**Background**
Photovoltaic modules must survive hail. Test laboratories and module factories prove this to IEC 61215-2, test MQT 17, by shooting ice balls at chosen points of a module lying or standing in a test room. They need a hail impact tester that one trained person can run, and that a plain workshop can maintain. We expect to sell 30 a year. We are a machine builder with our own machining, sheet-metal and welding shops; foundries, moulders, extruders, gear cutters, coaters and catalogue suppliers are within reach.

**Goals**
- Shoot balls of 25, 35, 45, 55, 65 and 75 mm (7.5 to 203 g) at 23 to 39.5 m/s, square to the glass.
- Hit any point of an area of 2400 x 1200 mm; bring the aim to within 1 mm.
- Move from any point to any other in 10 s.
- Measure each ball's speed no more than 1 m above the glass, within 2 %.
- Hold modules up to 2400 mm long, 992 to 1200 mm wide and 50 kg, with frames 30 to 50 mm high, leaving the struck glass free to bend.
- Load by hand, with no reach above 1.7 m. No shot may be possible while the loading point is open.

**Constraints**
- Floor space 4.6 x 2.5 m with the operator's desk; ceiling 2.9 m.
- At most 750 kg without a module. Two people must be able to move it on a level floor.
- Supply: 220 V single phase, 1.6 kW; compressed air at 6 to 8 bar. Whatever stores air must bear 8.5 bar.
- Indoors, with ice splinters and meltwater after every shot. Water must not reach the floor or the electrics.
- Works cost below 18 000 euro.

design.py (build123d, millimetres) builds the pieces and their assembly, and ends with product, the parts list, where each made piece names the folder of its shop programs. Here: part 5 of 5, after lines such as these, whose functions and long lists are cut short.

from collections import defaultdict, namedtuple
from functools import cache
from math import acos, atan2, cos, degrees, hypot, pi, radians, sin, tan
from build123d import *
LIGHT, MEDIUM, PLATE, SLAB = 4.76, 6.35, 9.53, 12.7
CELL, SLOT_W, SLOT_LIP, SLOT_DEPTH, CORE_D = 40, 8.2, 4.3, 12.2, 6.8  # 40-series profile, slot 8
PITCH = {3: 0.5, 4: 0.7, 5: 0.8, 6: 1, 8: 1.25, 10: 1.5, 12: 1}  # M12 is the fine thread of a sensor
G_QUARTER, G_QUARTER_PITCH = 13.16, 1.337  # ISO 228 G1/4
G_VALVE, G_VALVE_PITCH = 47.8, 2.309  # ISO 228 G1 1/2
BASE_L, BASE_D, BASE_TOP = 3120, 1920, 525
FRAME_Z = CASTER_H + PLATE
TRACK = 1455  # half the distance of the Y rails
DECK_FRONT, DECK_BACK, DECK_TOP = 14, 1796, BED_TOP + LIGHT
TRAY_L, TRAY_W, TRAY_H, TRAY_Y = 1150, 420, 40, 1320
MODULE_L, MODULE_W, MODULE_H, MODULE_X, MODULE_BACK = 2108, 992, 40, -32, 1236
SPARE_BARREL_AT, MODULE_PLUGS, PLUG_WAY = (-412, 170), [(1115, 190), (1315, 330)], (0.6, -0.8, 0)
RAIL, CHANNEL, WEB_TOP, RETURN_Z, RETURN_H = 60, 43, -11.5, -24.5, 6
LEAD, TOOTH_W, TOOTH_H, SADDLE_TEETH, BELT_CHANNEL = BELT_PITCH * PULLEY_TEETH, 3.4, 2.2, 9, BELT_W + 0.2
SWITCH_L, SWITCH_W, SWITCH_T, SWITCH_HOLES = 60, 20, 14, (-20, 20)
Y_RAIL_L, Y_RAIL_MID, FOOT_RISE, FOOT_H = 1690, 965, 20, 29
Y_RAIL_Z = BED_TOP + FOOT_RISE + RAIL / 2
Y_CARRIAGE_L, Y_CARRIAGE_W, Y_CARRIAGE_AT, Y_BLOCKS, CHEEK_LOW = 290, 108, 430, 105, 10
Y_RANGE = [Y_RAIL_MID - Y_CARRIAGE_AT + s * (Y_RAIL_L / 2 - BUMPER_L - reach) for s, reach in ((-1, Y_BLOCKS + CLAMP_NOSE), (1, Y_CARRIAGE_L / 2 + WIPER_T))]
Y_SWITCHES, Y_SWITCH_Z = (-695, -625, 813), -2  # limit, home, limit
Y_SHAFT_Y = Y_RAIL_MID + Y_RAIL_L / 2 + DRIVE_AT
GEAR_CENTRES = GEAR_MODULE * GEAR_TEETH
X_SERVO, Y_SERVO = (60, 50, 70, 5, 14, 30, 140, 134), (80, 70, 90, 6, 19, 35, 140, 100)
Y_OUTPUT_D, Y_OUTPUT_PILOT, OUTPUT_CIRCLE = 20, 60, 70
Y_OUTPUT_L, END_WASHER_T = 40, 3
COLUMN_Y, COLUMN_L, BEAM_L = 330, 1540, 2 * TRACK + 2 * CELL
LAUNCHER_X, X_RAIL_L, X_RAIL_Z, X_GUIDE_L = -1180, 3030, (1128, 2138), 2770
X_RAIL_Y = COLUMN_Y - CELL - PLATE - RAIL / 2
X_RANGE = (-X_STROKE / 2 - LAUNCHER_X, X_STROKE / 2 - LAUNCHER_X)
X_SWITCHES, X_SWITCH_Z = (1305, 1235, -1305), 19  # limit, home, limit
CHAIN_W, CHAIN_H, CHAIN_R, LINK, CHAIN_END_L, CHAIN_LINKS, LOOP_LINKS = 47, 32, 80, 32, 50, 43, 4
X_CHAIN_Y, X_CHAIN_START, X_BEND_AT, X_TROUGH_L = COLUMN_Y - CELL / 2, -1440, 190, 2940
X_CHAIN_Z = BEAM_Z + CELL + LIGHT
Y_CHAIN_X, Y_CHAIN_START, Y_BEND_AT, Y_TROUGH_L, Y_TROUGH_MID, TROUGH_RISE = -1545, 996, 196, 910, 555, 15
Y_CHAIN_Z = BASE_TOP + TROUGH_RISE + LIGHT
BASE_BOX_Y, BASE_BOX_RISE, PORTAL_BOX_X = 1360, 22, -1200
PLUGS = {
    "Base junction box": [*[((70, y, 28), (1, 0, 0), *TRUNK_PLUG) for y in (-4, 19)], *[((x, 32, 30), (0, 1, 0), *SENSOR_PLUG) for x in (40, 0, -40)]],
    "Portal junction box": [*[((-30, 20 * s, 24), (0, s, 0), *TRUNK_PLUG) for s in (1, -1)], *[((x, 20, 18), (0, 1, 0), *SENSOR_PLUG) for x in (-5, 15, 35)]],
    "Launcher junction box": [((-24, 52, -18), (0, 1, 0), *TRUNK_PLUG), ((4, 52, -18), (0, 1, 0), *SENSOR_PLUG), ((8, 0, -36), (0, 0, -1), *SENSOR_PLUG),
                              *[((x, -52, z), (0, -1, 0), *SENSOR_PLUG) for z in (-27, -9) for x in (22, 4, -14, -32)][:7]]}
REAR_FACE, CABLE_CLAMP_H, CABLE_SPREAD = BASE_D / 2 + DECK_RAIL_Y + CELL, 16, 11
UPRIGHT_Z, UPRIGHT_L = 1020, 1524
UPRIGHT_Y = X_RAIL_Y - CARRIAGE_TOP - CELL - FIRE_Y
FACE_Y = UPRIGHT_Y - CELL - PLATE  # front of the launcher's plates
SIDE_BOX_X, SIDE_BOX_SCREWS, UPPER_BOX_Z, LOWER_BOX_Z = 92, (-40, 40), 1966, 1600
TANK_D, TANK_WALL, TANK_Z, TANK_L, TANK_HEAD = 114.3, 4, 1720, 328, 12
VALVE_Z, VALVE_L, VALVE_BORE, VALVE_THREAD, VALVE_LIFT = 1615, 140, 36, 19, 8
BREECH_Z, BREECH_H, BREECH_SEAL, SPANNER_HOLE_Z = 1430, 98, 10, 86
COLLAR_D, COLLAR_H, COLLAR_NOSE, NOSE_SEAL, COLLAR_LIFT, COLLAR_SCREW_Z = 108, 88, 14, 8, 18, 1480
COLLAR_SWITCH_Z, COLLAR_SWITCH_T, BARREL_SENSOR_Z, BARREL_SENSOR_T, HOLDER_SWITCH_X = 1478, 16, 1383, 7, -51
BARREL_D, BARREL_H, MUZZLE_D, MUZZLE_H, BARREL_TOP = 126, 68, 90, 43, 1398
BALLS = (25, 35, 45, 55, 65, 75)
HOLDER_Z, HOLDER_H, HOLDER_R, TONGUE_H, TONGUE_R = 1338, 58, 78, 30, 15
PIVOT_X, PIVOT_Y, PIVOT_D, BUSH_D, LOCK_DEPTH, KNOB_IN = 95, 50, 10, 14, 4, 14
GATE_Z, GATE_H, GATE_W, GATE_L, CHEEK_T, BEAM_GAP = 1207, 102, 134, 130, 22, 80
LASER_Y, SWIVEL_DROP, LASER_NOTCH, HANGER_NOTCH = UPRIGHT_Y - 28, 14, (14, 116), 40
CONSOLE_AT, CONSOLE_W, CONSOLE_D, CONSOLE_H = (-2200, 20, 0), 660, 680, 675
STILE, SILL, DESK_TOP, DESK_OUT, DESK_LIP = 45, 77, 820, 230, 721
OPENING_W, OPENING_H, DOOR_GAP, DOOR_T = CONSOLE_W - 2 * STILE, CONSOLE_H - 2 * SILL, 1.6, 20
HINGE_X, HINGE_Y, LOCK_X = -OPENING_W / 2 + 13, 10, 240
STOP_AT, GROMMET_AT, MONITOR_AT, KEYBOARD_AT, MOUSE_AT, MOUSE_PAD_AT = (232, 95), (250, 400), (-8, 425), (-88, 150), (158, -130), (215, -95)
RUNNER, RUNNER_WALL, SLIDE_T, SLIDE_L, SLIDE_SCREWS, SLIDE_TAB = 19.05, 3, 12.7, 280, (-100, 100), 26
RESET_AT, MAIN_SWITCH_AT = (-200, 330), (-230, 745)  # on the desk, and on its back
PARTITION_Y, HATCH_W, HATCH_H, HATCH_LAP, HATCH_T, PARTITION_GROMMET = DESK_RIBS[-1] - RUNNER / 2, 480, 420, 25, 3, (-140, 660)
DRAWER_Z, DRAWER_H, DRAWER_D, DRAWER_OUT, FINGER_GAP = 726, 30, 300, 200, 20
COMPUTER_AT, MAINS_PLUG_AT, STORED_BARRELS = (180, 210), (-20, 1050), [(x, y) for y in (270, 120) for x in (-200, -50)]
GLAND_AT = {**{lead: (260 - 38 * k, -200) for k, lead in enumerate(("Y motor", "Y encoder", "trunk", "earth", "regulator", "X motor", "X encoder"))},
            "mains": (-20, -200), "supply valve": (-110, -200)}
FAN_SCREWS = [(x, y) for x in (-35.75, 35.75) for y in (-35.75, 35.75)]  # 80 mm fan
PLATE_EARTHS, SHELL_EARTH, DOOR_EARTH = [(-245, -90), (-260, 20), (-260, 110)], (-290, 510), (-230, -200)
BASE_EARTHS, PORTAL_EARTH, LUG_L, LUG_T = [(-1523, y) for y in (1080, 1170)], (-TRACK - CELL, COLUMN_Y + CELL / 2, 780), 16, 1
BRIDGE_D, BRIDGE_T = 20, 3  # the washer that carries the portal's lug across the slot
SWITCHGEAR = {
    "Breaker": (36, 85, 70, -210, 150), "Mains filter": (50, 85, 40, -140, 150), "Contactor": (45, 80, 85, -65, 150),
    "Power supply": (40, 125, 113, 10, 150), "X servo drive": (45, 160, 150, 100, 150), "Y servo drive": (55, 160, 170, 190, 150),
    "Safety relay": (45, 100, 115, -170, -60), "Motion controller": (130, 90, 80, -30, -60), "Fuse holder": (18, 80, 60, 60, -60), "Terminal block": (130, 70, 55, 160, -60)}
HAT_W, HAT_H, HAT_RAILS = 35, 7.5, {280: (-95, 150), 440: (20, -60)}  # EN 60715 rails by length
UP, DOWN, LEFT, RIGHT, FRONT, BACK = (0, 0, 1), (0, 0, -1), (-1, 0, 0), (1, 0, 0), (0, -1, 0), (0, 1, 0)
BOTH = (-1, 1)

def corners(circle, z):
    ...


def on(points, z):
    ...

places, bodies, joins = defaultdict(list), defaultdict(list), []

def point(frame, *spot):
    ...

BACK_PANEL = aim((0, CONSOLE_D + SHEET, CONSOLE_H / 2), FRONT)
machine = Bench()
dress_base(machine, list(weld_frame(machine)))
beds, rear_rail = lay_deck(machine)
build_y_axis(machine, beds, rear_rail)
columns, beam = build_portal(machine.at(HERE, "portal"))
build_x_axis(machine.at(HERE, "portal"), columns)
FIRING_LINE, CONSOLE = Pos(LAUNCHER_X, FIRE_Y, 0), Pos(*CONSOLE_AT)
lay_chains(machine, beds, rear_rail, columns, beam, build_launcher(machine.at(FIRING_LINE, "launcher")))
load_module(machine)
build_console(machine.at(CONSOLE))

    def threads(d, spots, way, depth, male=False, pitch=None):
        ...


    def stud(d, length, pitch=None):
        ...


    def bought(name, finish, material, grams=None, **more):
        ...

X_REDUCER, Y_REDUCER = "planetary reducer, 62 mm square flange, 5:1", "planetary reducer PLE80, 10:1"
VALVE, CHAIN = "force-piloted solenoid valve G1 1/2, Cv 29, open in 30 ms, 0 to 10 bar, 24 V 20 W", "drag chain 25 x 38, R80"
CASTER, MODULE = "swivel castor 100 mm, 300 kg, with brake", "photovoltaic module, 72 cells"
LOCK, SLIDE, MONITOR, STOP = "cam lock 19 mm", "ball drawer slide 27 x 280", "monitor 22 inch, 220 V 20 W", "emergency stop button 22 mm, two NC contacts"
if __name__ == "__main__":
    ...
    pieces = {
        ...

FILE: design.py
        "X reducer": bought(X_REDUCER, "aluminium", "aluminium", 800, threads=threads(5, corners(X_SERVO[2], -X_SERVO[7]), DOWN, 14)),
        "X reducer output": bought(X_REDUCER, "steel", "steel", 300),
        "X reducer input": bought(X_REDUCER, "steel", "steel", 130, threads=threads(4, [(-0.75, X_SERVO[4] / 2 + 4.5, 16 - X_SERVO[7])], RIGHT, 10)),
        "Y reducer": bought(Y_REDUCER, "aluminium", "aluminium", 1400,
                            threads=threads(6, corners(Y_SERVO[2], -Y_SERVO[7]), DOWN, 14) + threads(6, corners(OUTPUT_CIRCLE, 0), UP, 14)),
        "Y reducer output": bought(Y_REDUCER, "steel", "steel", 600, threads=threads(6, [(0, 0, Y_OUTPUT_L)], UP, 16)),
        "Y reducer input": bought(Y_REDUCER, "steel", "steel", 170, threads=threads(4, [(-0.75, Y_SERVO[4] / 2 + 4.5, 16 - Y_SERVO[7])], RIGHT, 10)),
        "Chain run": bought(CHAIN, "black plastic", "PA6", 900),
        "Chain bend": bought(CHAIN, "black plastic", "PA6", 190),
        "Chain end": bought(CHAIN, "black plastic", "PA6", 25),
        "Base junction box": bought("sensor junction box IP65, two 24-pole M16 trunk sockets and three M8 sockets, with plugs", "dark grey plastic", "PBT", 450),
        "Portal junction box": bought("sensor junction box, two 19-pole M16 trunk sockets and three M8 sockets, with plugs", "dark grey plastic", "PBT", 110),

        "Valve body": bought(VALVE, "brass", "brass", 1500, threads=[t for s in BOTH for t in threads(G_VALVE, [(0, 0, s * VALVE_L / 2)], (0, 0, s), VALVE_THREAD + 4, pitch=G_VALVE_PITCH)]),
        "Valve bonnet": bought(VALVE, "brass", "brass", 600),
        "Valve coil": bought(VALVE, "#15182e paint", "steel", 650),
        "Valve poppet": bought(VALVE, "stainless steel", "stainless steel", 70),
        "Valve spring": bought(VALVE, "stainless steel", "stainless steel", 3),
        "Reservoir fitting": bought("push-in fitting G1/4 for 8 mm tube", "nickel", "brass", threads=stud(G_QUARTER, 10, G_QUARTER_PITCH)),
        "Air tee": bought("push-in tee for 8 mm tube, M6 stud", "black plastic", "PBT", threads=stud(6, 6)),
        "Silencer": bought("exhaust silencer with two push-in ports, M6 stud", "black plastic", "PBT", threads=stud(6, 6)),
        "Aiming laser": bought("laser pointer module, class 2, 24 V 0.2 W, on a locking swivel with M6 stud", "black paint", "aluminium", threads=stud(6, 6)),
        **{name: bought(what, finish, material, grams, threads=threads(4, [(0, y, 0) for y in SIDE_BOX_SCREWS], UP, 9)) for name, what, finish, material, grams in (
            ("Pressure transducer", "pressure transducer 0 to 10 bar, 24 V, 4 to 20 mA", "white plastic", "PBT", 180),
            ("Launcher junction box", "sensor and valve junction box, a 19-pole M16 trunk socket and nine M8 sockets, with plugs", "white plastic", "PBT", 260),
            ("Relief valve", "relief valve 8.5 bar on a port block", "aluminium", "aluminium", 320),
            ("Dump valve", "solenoid dump valve 2/2, normally open, 24 V 5 W", "aluminium", "aluminium", 380))},

        "Module frame": bought(MODULE, "aluminium", "aluminium", 3000, prop=True),
        "Module laminate": bought(MODULE, "white plastic", "glass", 20500, prop=True),
        "Cell string": bought(MODULE, "#4a4a4e plastic", "glass", 70, prop=True),
        "Module plug": bought("MC4 plug of the module", "black plastic", "PC", 12, prop=True),
        "Ice ball": bought("ice ball 25 mm", "white plastic", "ice", 7.53, prop=True),

        "Slide outer": bought(SLIDE, "zinc steel", "steel", 120),
        "Slide inner": bought(SLIDE, "zinc steel", "steel", 100, threads=threads(4, [(x, 0, SLIDE_T) for x in SLIDE_SCREWS], UP, 9)),
        "Lock body": bought(LOCK, "chrome", "zinc", threads=stud(19, 18, 1)),
        "Lock plug": bought(LOCK, "chrome", "zinc"),
        "Lock cam": bought(LOCK, "zinc steel", "steel"),
        **{name: bought(f"panel nut M{d} x {pitch}", finish, material, threads=threads(d, [(0, 0, 4)], UP, 4, pitch=pitch)) for name, d, pitch, finish, material in (
            ("Lock nut", 19, 1, "zinc steel", "steel"), ("Holder switch nut", 12, 1, "nickel", "brass"),
            ("Gland nut", 20, 1.5, "black plastic", "PA6"), ("Stop button nut", 22, 1, "black plastic", "PA6"))},
        "Gland": bought("cable gland M20", "black plastic", "PA6", threads=stud(20, 9, 1.5)),
        "Stop button": bought(STOP, "red plastic", "PA6", 60, threads=stud(22, 14, 1)),
        "Reset button": bought("push button 22 mm, one NO contact", "blue plastic", "PA6", 35, threads=stud(22, 14, 1)),
        "Main switch": bought("padlockable switch disconnector IEC 60947-3, two poles, 25 A 400 V, shrouded, with earth terminal", "red plastic", "PA6", 140),
        "Desk grommet": bought("rubber grommet for a 40 mm hole", "black rubber", "rubber"),
        "Monitor": bought(MONITOR, "black plastic", "ABS", 2400),
        "Monitor screen": bought(MONITOR, "#050505 plastic", "glass", 500),
        "Keyboard": bought("USB keyboard", "black plastic", "ABS", 550),
        "Mouse": bought("USB mouse", "black plastic", "ABS", 90),
        "Mouse pad": bought("mouse pad", "dark grey plastic", "rubber", 80),
        "Computer": bought("tower computer 220 V 200 W", "black paint", "steel", 6000),
        "Mains plug": bought("mains plug 250 V 16 A with earth", "black plastic", "PVC", 45),
        "Fan": bought("fan 80 x 25, 24 V 2 W", "black plastic", "PBT", 80, threads=threads(4, on(FAN_SCREWS, 0), DOWN, 14)),
        "Breaker": bought("circuit breaker with 30 mA residual current trip, two poles, C16, 250 V", "white plastic", "PA6", 220),
        **{f"Mounting rail {length}": bought(f"top hat rail EN 60715, 35 x 7.5 x {length}", "zinc steel", "steel") for length in HAT_RAILS},
        "Mains filter": bought("mains filter 250 V 16 A", "zinc steel", "steel", 300),
        "Contactor": bought("contactor 25 A with mirror contact, coil 24 V 3 W with diode", "dark grey plastic", "PA6", 480),
        "Power supply": bought("power supply 220 V to 24 V, 120 W", "aluminium", "aluminium", 600),
        "X servo drive": bought("servo drive 220 V 400 W with safe torque off", "dark grey plastic", "PC", 1000),
        "Y servo drive": bought("servo drive 220 V 750 W with safe torque off", "dark grey plastic", "PC", 1400),
        "Safety relay": bought("configurable safety relay 24 V, PL e, four two-channel inputs, monitored reset and feedback, four safe outputs of 2 A", "yellow plastic", "PA6", 240),
        "Motion controller": bought("programmable motion controller 24 V, two axes, 1 microsecond timer input", "light grey plastic", "PC", 550),
        "Fuse holder": bought("fuse holder 10 x 38 for top hat rail, with a 1 A fuse for the 24 V sensor supply", "white plastic", "PA6", 60),
        "Terminal block": bought("two-tier terminal block, 36 ways, with four earth and screen terminals", "grey plastic", "PA6", 330),
        "Filter regulator": bought("air filter regulator G1/4 with gauge and inlet coupler, 10 bar", "light grey paint", "aluminium", 450),
        "Proportional regulator": bought("electro-pneumatic regulator 0.05 to 9 bar, 24 V 3 W", "light grey paint", "aluminium", 350),
        "Supply valve": bought("solenoid shut-off and exhaust valve 3/2, G1/4, normally closed, with silencer, 24 V 3 W", "light grey paint", "aluminium", 300),
    }

    pieces["Lock knob"]["threads"] = threads(10, [(0, 0, -5)], UP, 16, True)
    pieces["Latch fork"]["threads"] = threads(10, [(KNOB_IN, 0, -HOLDER_H / 2)], DOWN, (HOLDER_H - TONGUE_H) / 2)

    def joint(name, kind, parent, moves, at, axis, **more):
        return {"name": name, "type": kind, "on": parent, "moves": moves, "at": list(at), "axis": list(axis), **more}

    def spindle(name, parent, piece, k, axis):
        return joint(name, "hinge", parent, name, places[piece][k].position, axis)

    UNLOCKED, UNSCREWED = (360 * (LOCK_DEPTH + more) / PITCH[10] for more in (0.5, (HOLDER_H - TONGUE_H) / 2))
    DOOR_OPEN = round(2 * degrees(atan2(HINGE_X + OPENING_W / 2, HINGE_Y)), 1)
    FLIGHT = int(places["Ice ball"][0].position.Z - BALLS[0] / 2 - DECK_TOP - MODULE_H)
    UNITS = (("left", "Y", 1), ("right", "Y", 2), ("lower", "X", 1), ("upper", "X", 2))
    joints = [
        joint("Y", "slide", "base", "portal", (-TRACK, Y_CARRIAGE_AT, Y_RAIL_Z), BACK, range=Y_RANGE),
        joint("X", "slide", "portal", "launcher", (LAUNCHER_X, X_RAIL_Y, X_RAIL_Z[0]), RIGHT, range=X_RANGE),
        spindle("Y shaft", "base", "Gear shaft", 0, LEFT),
        spindle("Y gear", "base", "Y reducer output", 0, LEFT),
        spindle("Y rotor", "base", "Y motor rotor", 0, LEFT),
        spindle("X shaft", "portal", "Through shaft", 0, UP),
        spindle("X rotor", "portal", "X motor rotor", 0, UP),
        *[spindle(f"{name} idler", "base" if axis == "Y" else "portal", "Idler pulley", k, LEFT if axis == "Y" else UP) for k, (name, axis, n) in enumerate(UNITS)],
        joint("X chain loop", "slide", "portal", "X chain loop", places["Chain bend"][0].position, RIGHT, range=[v / 2 for v in X_RANGE], lifts_off=True),
        joint("Y chain loop", "slide", "base", "Y chain loop", places["Chain bend"][1].position, BACK, range=[v / 2 for v in Y_RANGE], lifts_off=True),
        joint("fire", "slide", "launcher", "poppet", places["Valve poppet"][0].position, FRONT, range=[0, VALVE_LIFT], holds_by="load"),
        joint("collar", "slide", "launcher", "collar", point(FIRING_LINE, 0, 0, COLLAR_SCREW_Z), UP, range=[0, COLLAR_LIFT], holds_by=["Collar seal-1", "Loading collar-1"]),
        joint("lock knob", "screw", "launcher", "lock knob", places["Lock knob"][0].position, DOWN, range=[0, UNSCREWED], pitch=PITCH[10], comes_out=True),
        joint("holder", "hinge", "launcher", "holder", places["Pivot bush"][0].position, UP, range=[0, 90], after={"collar": COLLAR_LIFT, "lock knob": UNLOCKED},
              holds_by=["Lock knob-1", "Barrel holder-1"]),
        joint("shot", "slide", "holder", "ice ball", places["Ice ball"][0].position, DOWN, range=[0, FLIGHT], comes_out=True,
              holds_by=[f"Ball retainer {BALLS[0]}-1", "Ice ball-1"]),
        joint("drawer", "slide", "base", "drawer", places["Drawer"][0].position, FRONT, range=[0, DRAWER_OUT]),
        joint("door", "hinge", "base", "door", places["Door pin"][0].position, DOWN, range=[0, DOOR_OPEN], after={"door lock": 90}, holds_by="hand"),
        joint("door lock", "hinge", "door", "lock cam", places["Lock plug"][0].position, BACK, holds_by=["Lock body-1", "Lock plug-1"]),
    ]

    def cable(d, finish, *runs):
        """Each run is a body and its corners; a fourth number is that corner's radius."""
        way = [(body, Vector(*p[:3]), p[3] if len(p) > 3 else 5 * d) for body, *spots in runs for p in spots]
        through = [(*way[0][:2], (way[1][1] - way[0][1]).normalized())]
        for k in range(1, len(way) - 1):
            body, p, radius = way[k]
            a, b = p - way[k - 1][1], way[k + 1][1] - p
            cut = min(radius * tan(radians(a.get_angle(b)) / 2), a.length * (0.95 if k == 1 else 0.495), b.length * (0.95 if k == len(way) - 2 else 0.495))
            through += [(body, p - a.normalized() * cut, a.normalized()), (body, p + b.normalized() * cut, b.normalized())][:1 + (cut > 0.5)]
        through.append((*way[-1][:2], (way[-1][1] - way[-2][1]).normalized()))
        return {"d": d, "finish": finish, "through": [[body, [round(v, 2) for v in p], [round(v, 4) for v in t]] for body, p, t in through]}

    def within(frame, body, *spots):
        return (body, *[(*point(frame, *p[:3]), *p[3:]) for p in spots])

    LEAD_BLACK, AIR, LINKS, EARTH = "black rubber", "#ff6a45 plastic", "black plastic", "#9acd32 plastic"
    Y_LOW, X_LOW = Y_CHAIN_Z + CHAIN_H / 2, X_CHAIN_Z + CHAIN_H / 2
    Y_HIGH, X_HIGH, TROUGH_END = Y_LOW + 2 * CHAIN_R, X_LOW + 2 * CHAIN_R, Y_TROUGH_MID + Y_TROUGH_L / 2
    # x and height of each line under the Y trough
    LANES = {"earth": (-1519, 3), "air": (-1539.5, 4), "trunk": (-1549, 5), "Y motor": (-1558, 3.5), "Y encoder": (-1558, 10.5), "X motor": (-1565.5, 3.5), "X encoder": (-1565.5, 10.5)}
    TEE_Z, JUNCTION_LOW, JUNCTION_HIGH = UPRIGHT_Z + UPRIGHT_L + MEDIUM + 16, LOWER_BOX_Z - 52, LOWER_BOX_Z + 52
    REAR_LINE, RISER_X = REAR_FACE + CABLE_CLAMP_H / 2, -TRACK - CELL - CABLE_CLAMP_H / 2
    AIR_RISER, SIGNAL_RISER = ((RISER_X, COLUMN_Y - CELL / 2 + s * CABLE_SPREAD) for s in BOTH)

    def y_chain(offset, inward=0):
        x, low, high, r = Y_CHAIN_X + offset, Y_LOW + inward, Y_HIGH - inward, CHAIN_R - inward
        return [("base", (x, TROUGH_END, low), (x, Y_CHAIN_START - CHAIN_END_L, low)),
                ("Y chain loop", *[(x, Y_BEND_AT - r, z, r) for z in (low, high)]), ("portal", (x, 300, high), (x, 400, high))]

    def x_chain(offset):
        y = X_CHAIN_Y + offset
        return [("portal", (-1525, y, X_LOW), (100, y, X_LOW)), ("X chain loop", *[(X_BEND_AT + CHAIN_R, y, z, CHAIN_R) for z in (X_LOW, X_HIGH)]),
                ("launcher", (LAUNCHER_X + 100, y, X_HIGH))]

    def from_console(lead, end):
        """Over the base's front corner, and under the Y trough as far as end."""
        (x, height), k = LANES[lead], list(LANES).index(lead)
        y, z = 50 + 9 * k, BASE_TOP + height
        return "base", (-1880, 760, 290 + 9 * k), (-1612 + 2 * k, y, z, 30), (x, y, z), (x, end, z)

    def turn_back(lead, offset):
        """From the console, in a loop behind the Y trough, and into its chain."""
        end, x, z = TROUGH_END + 125, Y_CHAIN_X + offset, Y_LOW + 32
        return from_console(lead, end), ("base", (x, end, z), (x, end - 65, z)), *y_chain(offset)

    def out_through_gland(lead, *inside):
        return on_back(*inside, (*GLAND_AT[lead], inside[-1][2]), (*GLAND_AT[lead], -110 - 10 * list(GLAND_AT).index(lead)))

    def from_drive(lead):
        w, h, depth, x, y = SWITCHGEAR[f"{lead[0]} servo drive"]
        z = 145 if "motor" in lead else 115
        return out_through_gland(lead, (x, y - h / 2, z), (x, 20, z))

    def from_terminals(lead):
        w, h, depth, x, y = SWITCHGEAR["Terminal block"]
        return out_through_gland(lead, (GLAND_AT[lead][0], y - h / 2, 62))

    def into_plug(box, k, straight=25):
        spot, way, d, length = PLUGS[f"{box} junction box"][k]
        return within(places[f"{box} junction box"][0], box.lower(), *[tuple(Vector(spot) + Vector(way) * (length + more)) for more in (straight, 0)])

    def out_of_plug(box, k, straight=25):
        body, *spots = into_plug(box, k, straight)
        return body, *spots[::-1]

    def through_partition(across, up):
        return in_console(*[(PARTITION_GROMMET[0] + across, PARTITION_Y + y, PARTITION_GROMMET[1] + up) for y in (-40, 45)])

    def jumper(lane, d, first, second):
        """Along the gap between the two rows of the electrical plate; each end is a device and an offset from its middle."""
        y, z, ends = 14 + 8 * (lane % 5), 34 + 7 * (lane // 5), []
        for name, offset in (first, second):
            w, h, depth, x, row_y = SWITCHGEAR[name]
            ends.append([(x + offset, row_y + h / 2 * (1 if row_y < 0 else -1), z), (x + offset, y, z)])
        return cable(d, "grey plastic", within(CONSOLE * BACK_PANEL, "base", *ends[0], *ends[1][::-1]))

    def on_back(*spots):
        return within(CONSOLE * BACK_PANEL, "base", *spots)

    def in_console(*spots):
        return within(CONSOLE, "base", *spots)

    def from_lug(k, body="base"):
        return within(places["Earth lug"][k], body, (LUG_L, 0, 2.5), (LUG_L + 30, 0, 2.5))

    def to_lug(k):
        return "base", *from_lug(k)[:0:-1]

    def on_launcher(*spots):
        return within(FIRING_LINE, "launcher", *spots)

    # 220 V AC, 16 A: plug, main switch, breaker, filter; from there the contactor (both servo drives), the 24 V supply, computer and monitor. Electrical plate, console, door, base frame and portal each have their own earth lead: 10 mm2 to the base frame, the others 2.5 mm2.
    # 24 V DC, 5 A, from the power supply: controller, safety relay, fan, regulator, valves; over the signal trunk the switches, transducer, laser and gate boards; 2.6 A in all.
    # The +24 V lead to the terminal block, which feeds the regulator and the trunk's supply core (0.44 A), passes a 1 A fuse; its 0 V lead runs on unbroken.
    # Y motor (4.8 A, 14 A peak) and X motor (2.8 A, 8.4 A peak): each by its own screened cable, 4 x 0.75 mm2, unbroken from its servo drive; each encoder likewise, 3 x 2 x 0.2 mm2. No brakes.
    # Signal trunk, screened, 0.25 mm2, from the terminal block by the three junction boxes: 25 cores to the base box (21 used), 18 to the portal box (18 used) and on to the launcher (15 used):
    # supply 2, firing valve 2, dump valve 2, transducer, laser, barrel sensor, gate beams 2, collar and holder switches 4, X switches 3, Y switches 3. With the regulator's 4 they take 25 of the 36 ways.
    # Axis switches, barrel sensor, transducer and gate beams (PNP) are controller inputs; firing valve (0.83 A) and dump valve (0.2 A) are controller outputs that the safety relay feeds.
    # Stop button, collar switch and holder switch each reach the safety relay by two channels. Any of them opens both drives' safe torque off inputs and drops all three valves:
    # the supply is shut, the reservoir vents and the gun can't fire. The stop button also drops the contactor, whose mirror contact is watched. Only the reset button arms them again.
    cables = [
        cable(9, LEAD_BLACK, in_console((MAINS_PLUG_AT[0], MAINS_PLUG_AT[1] - 22.5, 13), (MAINS_PLUG_AT[0], 900, 13)),
              on_back((*GLAND_AT["mains"], -90), (*GLAND_AT["mains"], 70), (-20, -135, 70), (-285, -135, 70), (-285, 270, 70)),
              in_console(*[(MAIN_SWITCH_AT[0], CONSOLE_D - 50, MAIN_SWITCH_AT[1] - z) for z in (70, 24)])),
        cable(7, LEAD_BLACK, in_console(*[(MAIN_SWITCH_AT[0], CONSOLE_D - 38, MAIN_SWITCH_AT[1] - z) for z in (24, 70)]), on_back((-210, 250, 50), (-210, 192.5, 50))),
        cable(3, EARTH, in_console(*[(MAIN_SWITCH_AT[0], CONSOLE_D - 29, MAIN_SWITCH_AT[1] - z) for z in (24, 70)]),
              on_back((PLATE_EARTHS[0][0], 240, 32), (PLATE_EARTHS[0][0], 0, 26.5), (PLATE_EARTHS[0][0], PLATE_EARTHS[0][1] + LUG_L, 26.5))),
        cable(6, EARTH, from_terminals("earth"), from_console("earth", TROUGH_END + 4), to_lug(1)),
        cable(3, EARTH, from_lug(3), in_console((-290, 580, 200), (-260, 590, 403)), to_lug(6)),
        cable(3, EARTH, from_lug(4, "door"), within(CONSOLE, "door", (-240, 40, 190)), in_console((-275, 80, 260), (-300, 140, 380), (-300, 380, 600)), through_partition(-6, -9),
              in_console((-260, 590, 493)), to_lug(7)),
        cable(3, EARTH, from_lug(2), ("base", (BASE_EARTHS[0][0], BASE_EARTHS[0][1], Y_LOW + 8)), *y_chain(8, 8),
              ("portal", (Y_CHAIN_X + 8, 420, Y_HIGH - 8), *[(PORTAL_EARTH[0] - BRIDGE_T - 3.5, y, PORTAL_EARTH[2]) for y in (420, PORTAL_EARTH[1] + LUG_L)])),
        *[jumper(lane, *ends) for lane, ends in enumerate((
            (5, ("Breaker", 5), ("Mains filter", -18)), (5, ("Mains filter", 18), ("Contactor", -15)), (5, ("Mains filter", 8), ("Power supply", -14)),
            (5, ("Contactor", 8), ("X servo drive", -16)), (5, ("Contactor", 16), ("Y servo drive", -20)),
            (4, ("Power supply", 0), ("Motion controller", -50)), (4, ("Power supply", 6), ("Safety relay", -6)), (4, ("Power supply", 14), ("Fuse holder", -4)),
            (4, ("Safety relay", 6), ("Contactor", -5)), (4, ("Safety relay", 0), ("Motion controller", -58)),
            (5, ("Motion controller", 20), ("X servo drive", -8)), (5, ("Motion controller", 50), ("Y servo drive", -10)), (5, ("Motion controller", 60), ("Terminal block", -35)),
            (5, ("Safety relay", 12), ("X servo drive", 12)), (5, ("Safety relay", 18), ("Y servo drive", 12)),
            (4, ("Safety relay", -12), ("Contactor", 1)), (5, ("Safety relay", -18), ("Terminal block", -15)), (4, ("Fuse holder", 4), ("Terminal block", -58))))],
        cable(3, LEAD_BLACK, on_back((-160, -180, 20), (-80, -180, 20), (-80, -180, 45), (-80, -105, 45))),  # fan
        cable(6, LEAD_BLACK, from_terminals("regulator"), on_back((55, -60, -35), (55, -5, -35))),
        cable(6, LEAD_BLACK, out_through_gland("supply valve", (-165, -110, 95), (-165, -160, 95)), on_back((162, -60, -35), (162, -5, -35))),
        *[cable(5, LEAD_BLACK, in_console((*spot, DESK_TOP - 45), (*spot, 670)), through_partition(*lane), on_back((x, 40, 170), (x, 40, 111), (x, -10, 111)))
          for spot, lane, x in ((STOP_AT, (-5, 10), -165), (RESET_AT, (-11, 0), -180))],
        cable(5, "blue plastic", in_console((130, 360, 277), (130, 410, 277)), through_partition(2, -11), on_back((-30, -60, 190), (-30, -60, 103))),  # computer to controller
        cable(6, LEAD_BLACK, in_console((150, 360, 400), (150, 410, 400)), through_partition(10, -3), on_back((-130, 150, 150), (-130, 150, 63))),  # computer's mains
        *[cable(d, LEAD_BLACK, in_console(*start, (GROMMET_AT[0] + dx, GROMMET_AT[1] + dy, 850), (GROMMET_AT[0] + dx, GROMMET_AT[1] + dy, z), (GROMMET_AT[0] + dx, 360, z)))
          for d, dx, dy, z, start in ((3, -8, -5, 330, [(-88, 225, 832), (-88, 280, 832), (150, 300, 824)]),
                                      (3, 6, -6, 350, [(169.5, -76, 836), (185, 0, 826), (290, 60, 823), (300, 250, 823)]),
                                      (6, 0, 6, 380, [(60, 427, 980), (60, 480, 980), (110, 500, 850)]))],  # keyboard, mouse, monitor
        cable(6, LEAD_BLACK, in_console((-60, 427, 980), (-60, 490, 980), (20, 540, 826), (200, 520, 826), (GROMMET_AT[0] + 9, GROMMET_AT[1] + 70, 860), (GROMMET_AT[0] + 9, GROMMET_AT[1] + 9, 860),
                                        (GROMMET_AT[0] + 9, GROMMET_AT[1] + 9, 720), (-40, 400, 700)), through_partition(6, 8), on_back((-145, 170, 130), (-145, 170, 63))),  # monitor's mains
        cable(8, "black plastic", on_back((-75, 60, -30), (15, 60, -30))),
        cable(8, "black plastic", on_back((65, 60, -30), (130, 60, -30))),
        cable(10, LEAD_BLACK, from_terminals("trunk"), from_console("trunk", 1150), into_plug("Base", 0, 45)),
        # the drip tray's hose leads out under the rear skirt
        cable(25, "light grey plastic", ("base", (0, TRAY_Y, FRAME_Z + 20), (0, TRAY_Y, 12.5, 100), (0, BASE_D + 50, 12.5))),

        # Y motor and encoder, Y switches
        *[cable(d, LEAD_BLACK, from_drive(lead), from_console(lead, 1190),
                ("base", (x, 1260, 529), (x, 1760, 529), (x, 1840, over), (x, REAR_LINE, over), (-1380, REAR_LINE, over), (-1290, REAR_LINE, z), (leave, REAR_LINE, z),
                 (socket, Y_SHAFT_Y + GEAR_CENTRES, 534), (socket, Y_SHAFT_Y + GEAR_CENTRES, 563)))
          for lead, d, x, over, s, leave, socket in (("Y motor", 7, -1554, 578, 1, 40, 222.5), ("Y encoder", 6, -1545, 569, -1, 205, 255.5))
          for z in [BASE_TOP + CELL / 2 + s * CABLE_SPREAD]],
        *[cable(3, LEAD_BLACK, ("base", (-TRACK - RAIL / 2 - SWITCH_T, Y_RAIL_MID + at, 608 + 4 * k), (-1512, Y_RAIL_MID + at, 608 + 4 * k), (-1512, BASE_BOX_Y + 40 * (k - 1), 608 + 4 * k),
                                (-1522, BASE_BOX_Y + 40 * (k - 1), 638)), into_plug("Base", 2 + k)) for k, at in enumerate(Y_SWITCHES)],
        # X motor and encoder, signal trunk, X switches
        *[cable(d, LEAD_BLACK, from_drive(lead), *turn_back(lead, offset), ("portal", (Y_CHAIN_X + offset, 400, z), (Y_CHAIN_X + offset, X_RAIL_Y + 42, z)))
          for lead, d, offset, z in (("X motor", 7, -14, 792), ("X encoder", 6, -5.5, 759))],
        cable(8, "#8f98c0 plastic", out_of_plug("Base", 1, 60), *y_chain(3),
              ("portal", (-1542, 400, 820), (*SIGNAL_RISER, 950), (*SIGNAL_RISER, 1950), (RISER_X, 394, 2020), (RISER_X, 394, 2110)), into_plug("Portal", 0, 70)),
        cable(8, LEAD_BLACK, out_of_plug("Portal", 1, 31), ("portal", (-1525, 394, X_LOW)), *x_chain(6),
              on_launcher((-10, 274, X_HIGH), (-10, 274, 2395), (48, 180, 2395), (48, 140, 2300), (48, 140, 1830)), into_plug("Launcher", 0, 60)),
        *[cable(3, LEAD_BLACK, ("portal", (-at, X_RAIL_Y - X_SWITCH_Z + SWITCH_W / 2, 2175), (-at, 406 + 5 * k, 2175), (PORTAL_BOX_X + 20 * k - 5, 406 + 5 * k, 2175)),
                into_plug("Portal", 2 + k, 21)) for k, at in enumerate(X_SWITCHES)],
        # the straight runs of the drag chains, which pay out and take up
        *[cable(CHAIN_H - 2, LINKS, (body, start), (f"{axis} chain loop", end)) for axis, body, start, end in (
            ("X", "launcher", (LAUNCHER_X + CELL + LIGHT + 1 + CHAIN_END_L, X_CHAIN_Y, X_HIGH), (X_BEND_AT - LINK, X_CHAIN_Y, X_HIGH)),
            ("X", "portal", (X_CHAIN_START + CHAIN_END_L + CHAIN_LINKS * LINK, X_CHAIN_Y, X_LOW), (X_BEND_AT - LINK * LOOP_LINKS, X_CHAIN_Y, X_LOW)),
            ("Y", "portal", (Y_CHAIN_X, COLUMN_Y - CHAIN_END_L / 2, Y_HIGH), (Y_CHAIN_X, Y_BEND_AT + LINK, Y_HIGH)),
            ("Y", "base", (Y_CHAIN_X, Y_CHAIN_START - CHAIN_END_L, Y_LOW), (Y_CHAIN_X, Y_BEND_AT + LINK * LOOP_LINKS, Y_LOW)))],

        # air: supply, reservoir, relief valve, transducer, dump valve, exhaust
        cable(8, AIR, on_back((170, 60, -30), (240, 60, -30), (280, -90, -110)), *turn_back("air", 13),
              ("portal", (-1532, 400, 800), (*AIR_RISER, 880), (*AIR_RISER, 1750, 300), (-1538, 304, 2000, 300)), *x_chain(-6),
              on_launcher((-28, 262, X_HIGH), (-28, 262, TEE_Z), (-28, UPRIGHT_Y + 22, TEE_Z))),
        cable(8, AIR, on_launcher((-28, UPRIGHT_Y - 22, TEE_Z), (-45, 25, TEE_Z + 8, 60), (-62, 0, 2400, 500), (0, 0, 2120, 150), (0, 0, TANK_Z + TANK_L + TANK_HEAD + 24))),
        cable(8, AIR, on_launcher((-50, UPRIGHT_Y, TEE_Z), (-82, UPRIGHT_Y, TEE_Z), (-55, 145, 2400), (-55, 145, 2220), (-78, 98, 2080), (-78, 98, UPPER_BOX_Z + 52))),
        cable(6, AIR, on_launcher((-78, FACE_Y + PLATE + 30, 1935), (-78, 185, 1935), (100, 185, 1935), (100, FACE_Y + PLATE + 32, 1935))),
        cable(8, AIR, on_launcher((-78, 98, UPPER_BOX_Z - 52), (-78, 98, JUNCTION_HIGH))),
        *[cable(8, AIR, on_launcher((-78 + 6 * s, 98, JUNCTION_LOW), (-78 + 6 * s, 98, 1480), (-72 + 5 * s, UPRIGHT_Y + 6 * s, 1380), (-72 + 5 * s, UPRIGHT_Y + 6 * s, 1130, 200),
                                    (-50, UPRIGHT_Y + 6 * s, 1035), (-50, UPRIGHT_Y + 6 * s, UPRIGHT_Z - MEDIUM - 5))) for s in BOTH],
        # from the launcher's junction box: firing valve, dump valve, transducer, collar switch, barrel sensor, holder switch, gate boards, laser
        cable(6, LEAD_BLACK, on_launcher((0, -83, VALVE_Z + 50), (0, -83, 1698), (140, 0, 1645, 70), (174, 40, 1545, 120), (150, 90, 1445, 70), (96, 110, 1405)), into_plug("Launcher", 4)),
        cable(4, LEAD_BLACK, on_launcher((-78, FACE_Y + PLATE + 62, LOWER_BOX_Z), (-78, 180, LOWER_BOX_Z)), into_plug("Launcher", 2, 47)),
        cable(4, LEAD_BLACK, on_launcher((96, 101, UPPER_BOX_Z - 52)), into_plug("Launcher", 1)),
        *[cable(3, LEAD_BLACK, on_launcher((SWITCH_L / 2, 69, z), (x, 69, z), (x, 92, z)), into_plug("Launcher", k)) for k, x, z in ((7, 114, COLLAR_SWITCH_Z), (8, 96, BARREL_SENSOR_Z))],
        cable(4, LEAD_BLACK, within(places["Holder switch"][0], "launcher", (0, 0, 55), (0, 0, 115)), on_launcher((70, 187, HOLDER_Z), (70, 150, 1440)), into_plug("Launcher", 3)),
        # each gate lead hangs in a loop, which lets the gate down for a long barrel
        cable(4, "grey plastic", on_launcher((56, 18, GATE_Z), (56, 112, GATE_Z), (46, 112, 1020), (46, 152, 1020), (46, 152, 1400), (60, 110, 1480)), into_plug("Launcher", 6)),
        cable(4, "grey plastic", on_launcher((-56, 18, GATE_Z), (-56, 105, GATE_Z), (-44, 105, 1040), (-44, 145, 1040), (-44, 145, 1280), (-44, 185, 1280), (78, 185, 1280),
                                             (78, 110, 1280)), into_plug("Launcher", 5)),
        cable(3, LEAD_BLACK, on_launcher((9, LASER_Y, 1002), (60, 95, 1002), (88, 95, 1050, 40), (62, 95, 1110), (78, 92, 1170)), into_plug("Launcher", 9)),
        # the module's own leads
        *[cable(6, LEAD_BLACK, ("base", (MODULE_X + MODULE_L / 2, 330 + 60 * k, DECK_TOP + 18), (x - 40 * PLUG_WAY[0], y - 40 * PLUG_WAY[1], DECK_TOP + 14), (x, y, DECK_TOP + 9)))
          for k, (x, y) in enumerate(MODULE_PLUGS)],
    ]

    product = {
        "name": "PV module hail impact tester, two-axis gantry robot",
        "yearly": 30,
        "pieces": pieces,
        "bodies": bodies,
        "joins": joins,
        "joints": joints,

        "stops": [
            {"joint": "Y", "at": Y_RANGE[0], "between": ["Belt clamp-1", "Bumper-3"]},
            {"joint": "Y", "at": Y_RANGE[1], "between": ["Wiper-1", "Bumper-1"]},
            {"joint": "X", "at": X_RANGE[0], "between": ["X carriage-1", "Bumper-9"]},
            {"joint": "X", "at": X_RANGE[1], "between": ["Belt clamp-3", "Bumper-11"]},
            {"joint": "collar", "at": COLLAR_LIFT, "between": ["Loading collar-1", "Breech-1"]},
            {"joint": "holder", "at": 90, "between": ["Barrel holder-1", "Hinge fork-1"]}],
        "couples": [
            *[{"follows": f"{axis} shaft", "drive": axis, "ratio": 360 / LEAD, "between": [f"Drive pulley-{k}", f"Belt saddle-{k}"], "belt": f"{axis} belt-1"}
              for axis, k in (("Y", 1), ("X", 3))],
            *[{"follows": f"{name} idler", "drive": f"{axis} shaft", "between": [f"Idler pulley-{k}", f"Drive pulley-{k}"], "belt": f"{axis} belt-{n}"}
              for k, (name, axis, n) in enumerate(UNITS, 1)],
            {"follows": "Y gear", "drive": "Y shaft", "ratio": -1, "between": ["Motor gear-1", "Shaft gear-1"]},
            {"follows": "Y rotor", "drive": "Y gear", "ratio": 10, "between": ["Y reducer input-1", "Y reducer output-1"], "unit": True},
            {"follows": "X rotor", "drive": "X shaft", "ratio": 5, "between": ["X reducer input-1", "X reducer output-1"], "unit": True},
            *[{"follows": f"{axis} chain loop", "drive": axis, "ratio": 0.5, "between": [f"Chain bend-{k}", f"Chain end-{2 * k}"], "cable": True}
              for k, axis in enumerate("XY", 1)]],
        # motor torque x ratio x efficiency over a pitch radius of 25.46; the Y drive limits its peak to what the belts bear
        "drives": [{"joint": "Y", "by": ["Y motor-1", "Y motor rotor-1"], "rated": 840, "peak": 2000, "speed": 200},
                   {"joint": "X", "by": ["X motor-1", "X motor rotor-1"], "rated": 235, "peak": 700, "speed": 300}],
        "tools": [{"on": f"Barrel {BALLS[0]}-1", "at": point(FIRING_LINE, 0, 0, BARREL_TOP - BARREL_H - MUZZLE_H), "payload_kg": 2.5}],  # the heaviest long barrel with its ball
        "springs": [{"copy": "Valve spring-1", "from": ["poppet", point(places["Valve spring"][0], 0, 0, 0)], "to": ["launcher", point(places["Valve spring"][0], 0, 0, 24)]}],
        "cables": cables,
        # weldments are coated before anything is screwed to them, and the collar is raised while the stack goes in
        "order": machine.steps,
        "carries": [{"on": ["Deck plate-1", "Drain deck plate-1", "Deck plate-2"], "newtons": 500}],
        "show": [step for x, y, seconds in ((250, 350, 1.8), (1150, 730, 3), (2100, 1150, 3.2)) for step in (
            {"move": {"X": x, "Y": y}, "seconds": seconds}, {"move": {"fire": VALVE_LIFT, "shot": FLIGHT}, "seconds": 0.4, "steady": True},
            {"move": {"fire": 0, "shot": 0}, "seconds": 0.05})],
        "spec": {"grams": 610000, "volts": 220, "watts": 1600,
                 "loads": [{"in": "Reservoir tube-1", "bar": 8.5}],
                 "flows": [{"of": "air", "bar": 8, "in": point(FIRING_LINE, 0, 0, TANK_Z + TANK_L + TANK_HEAD + 20), "out": point(FIRING_LINE, 0, 0, BREECH_Z + 70),
                            "open": {"fire": VALVE_LIFT}, "shut": {"fire": 0}, "bore": 5}]},
    }
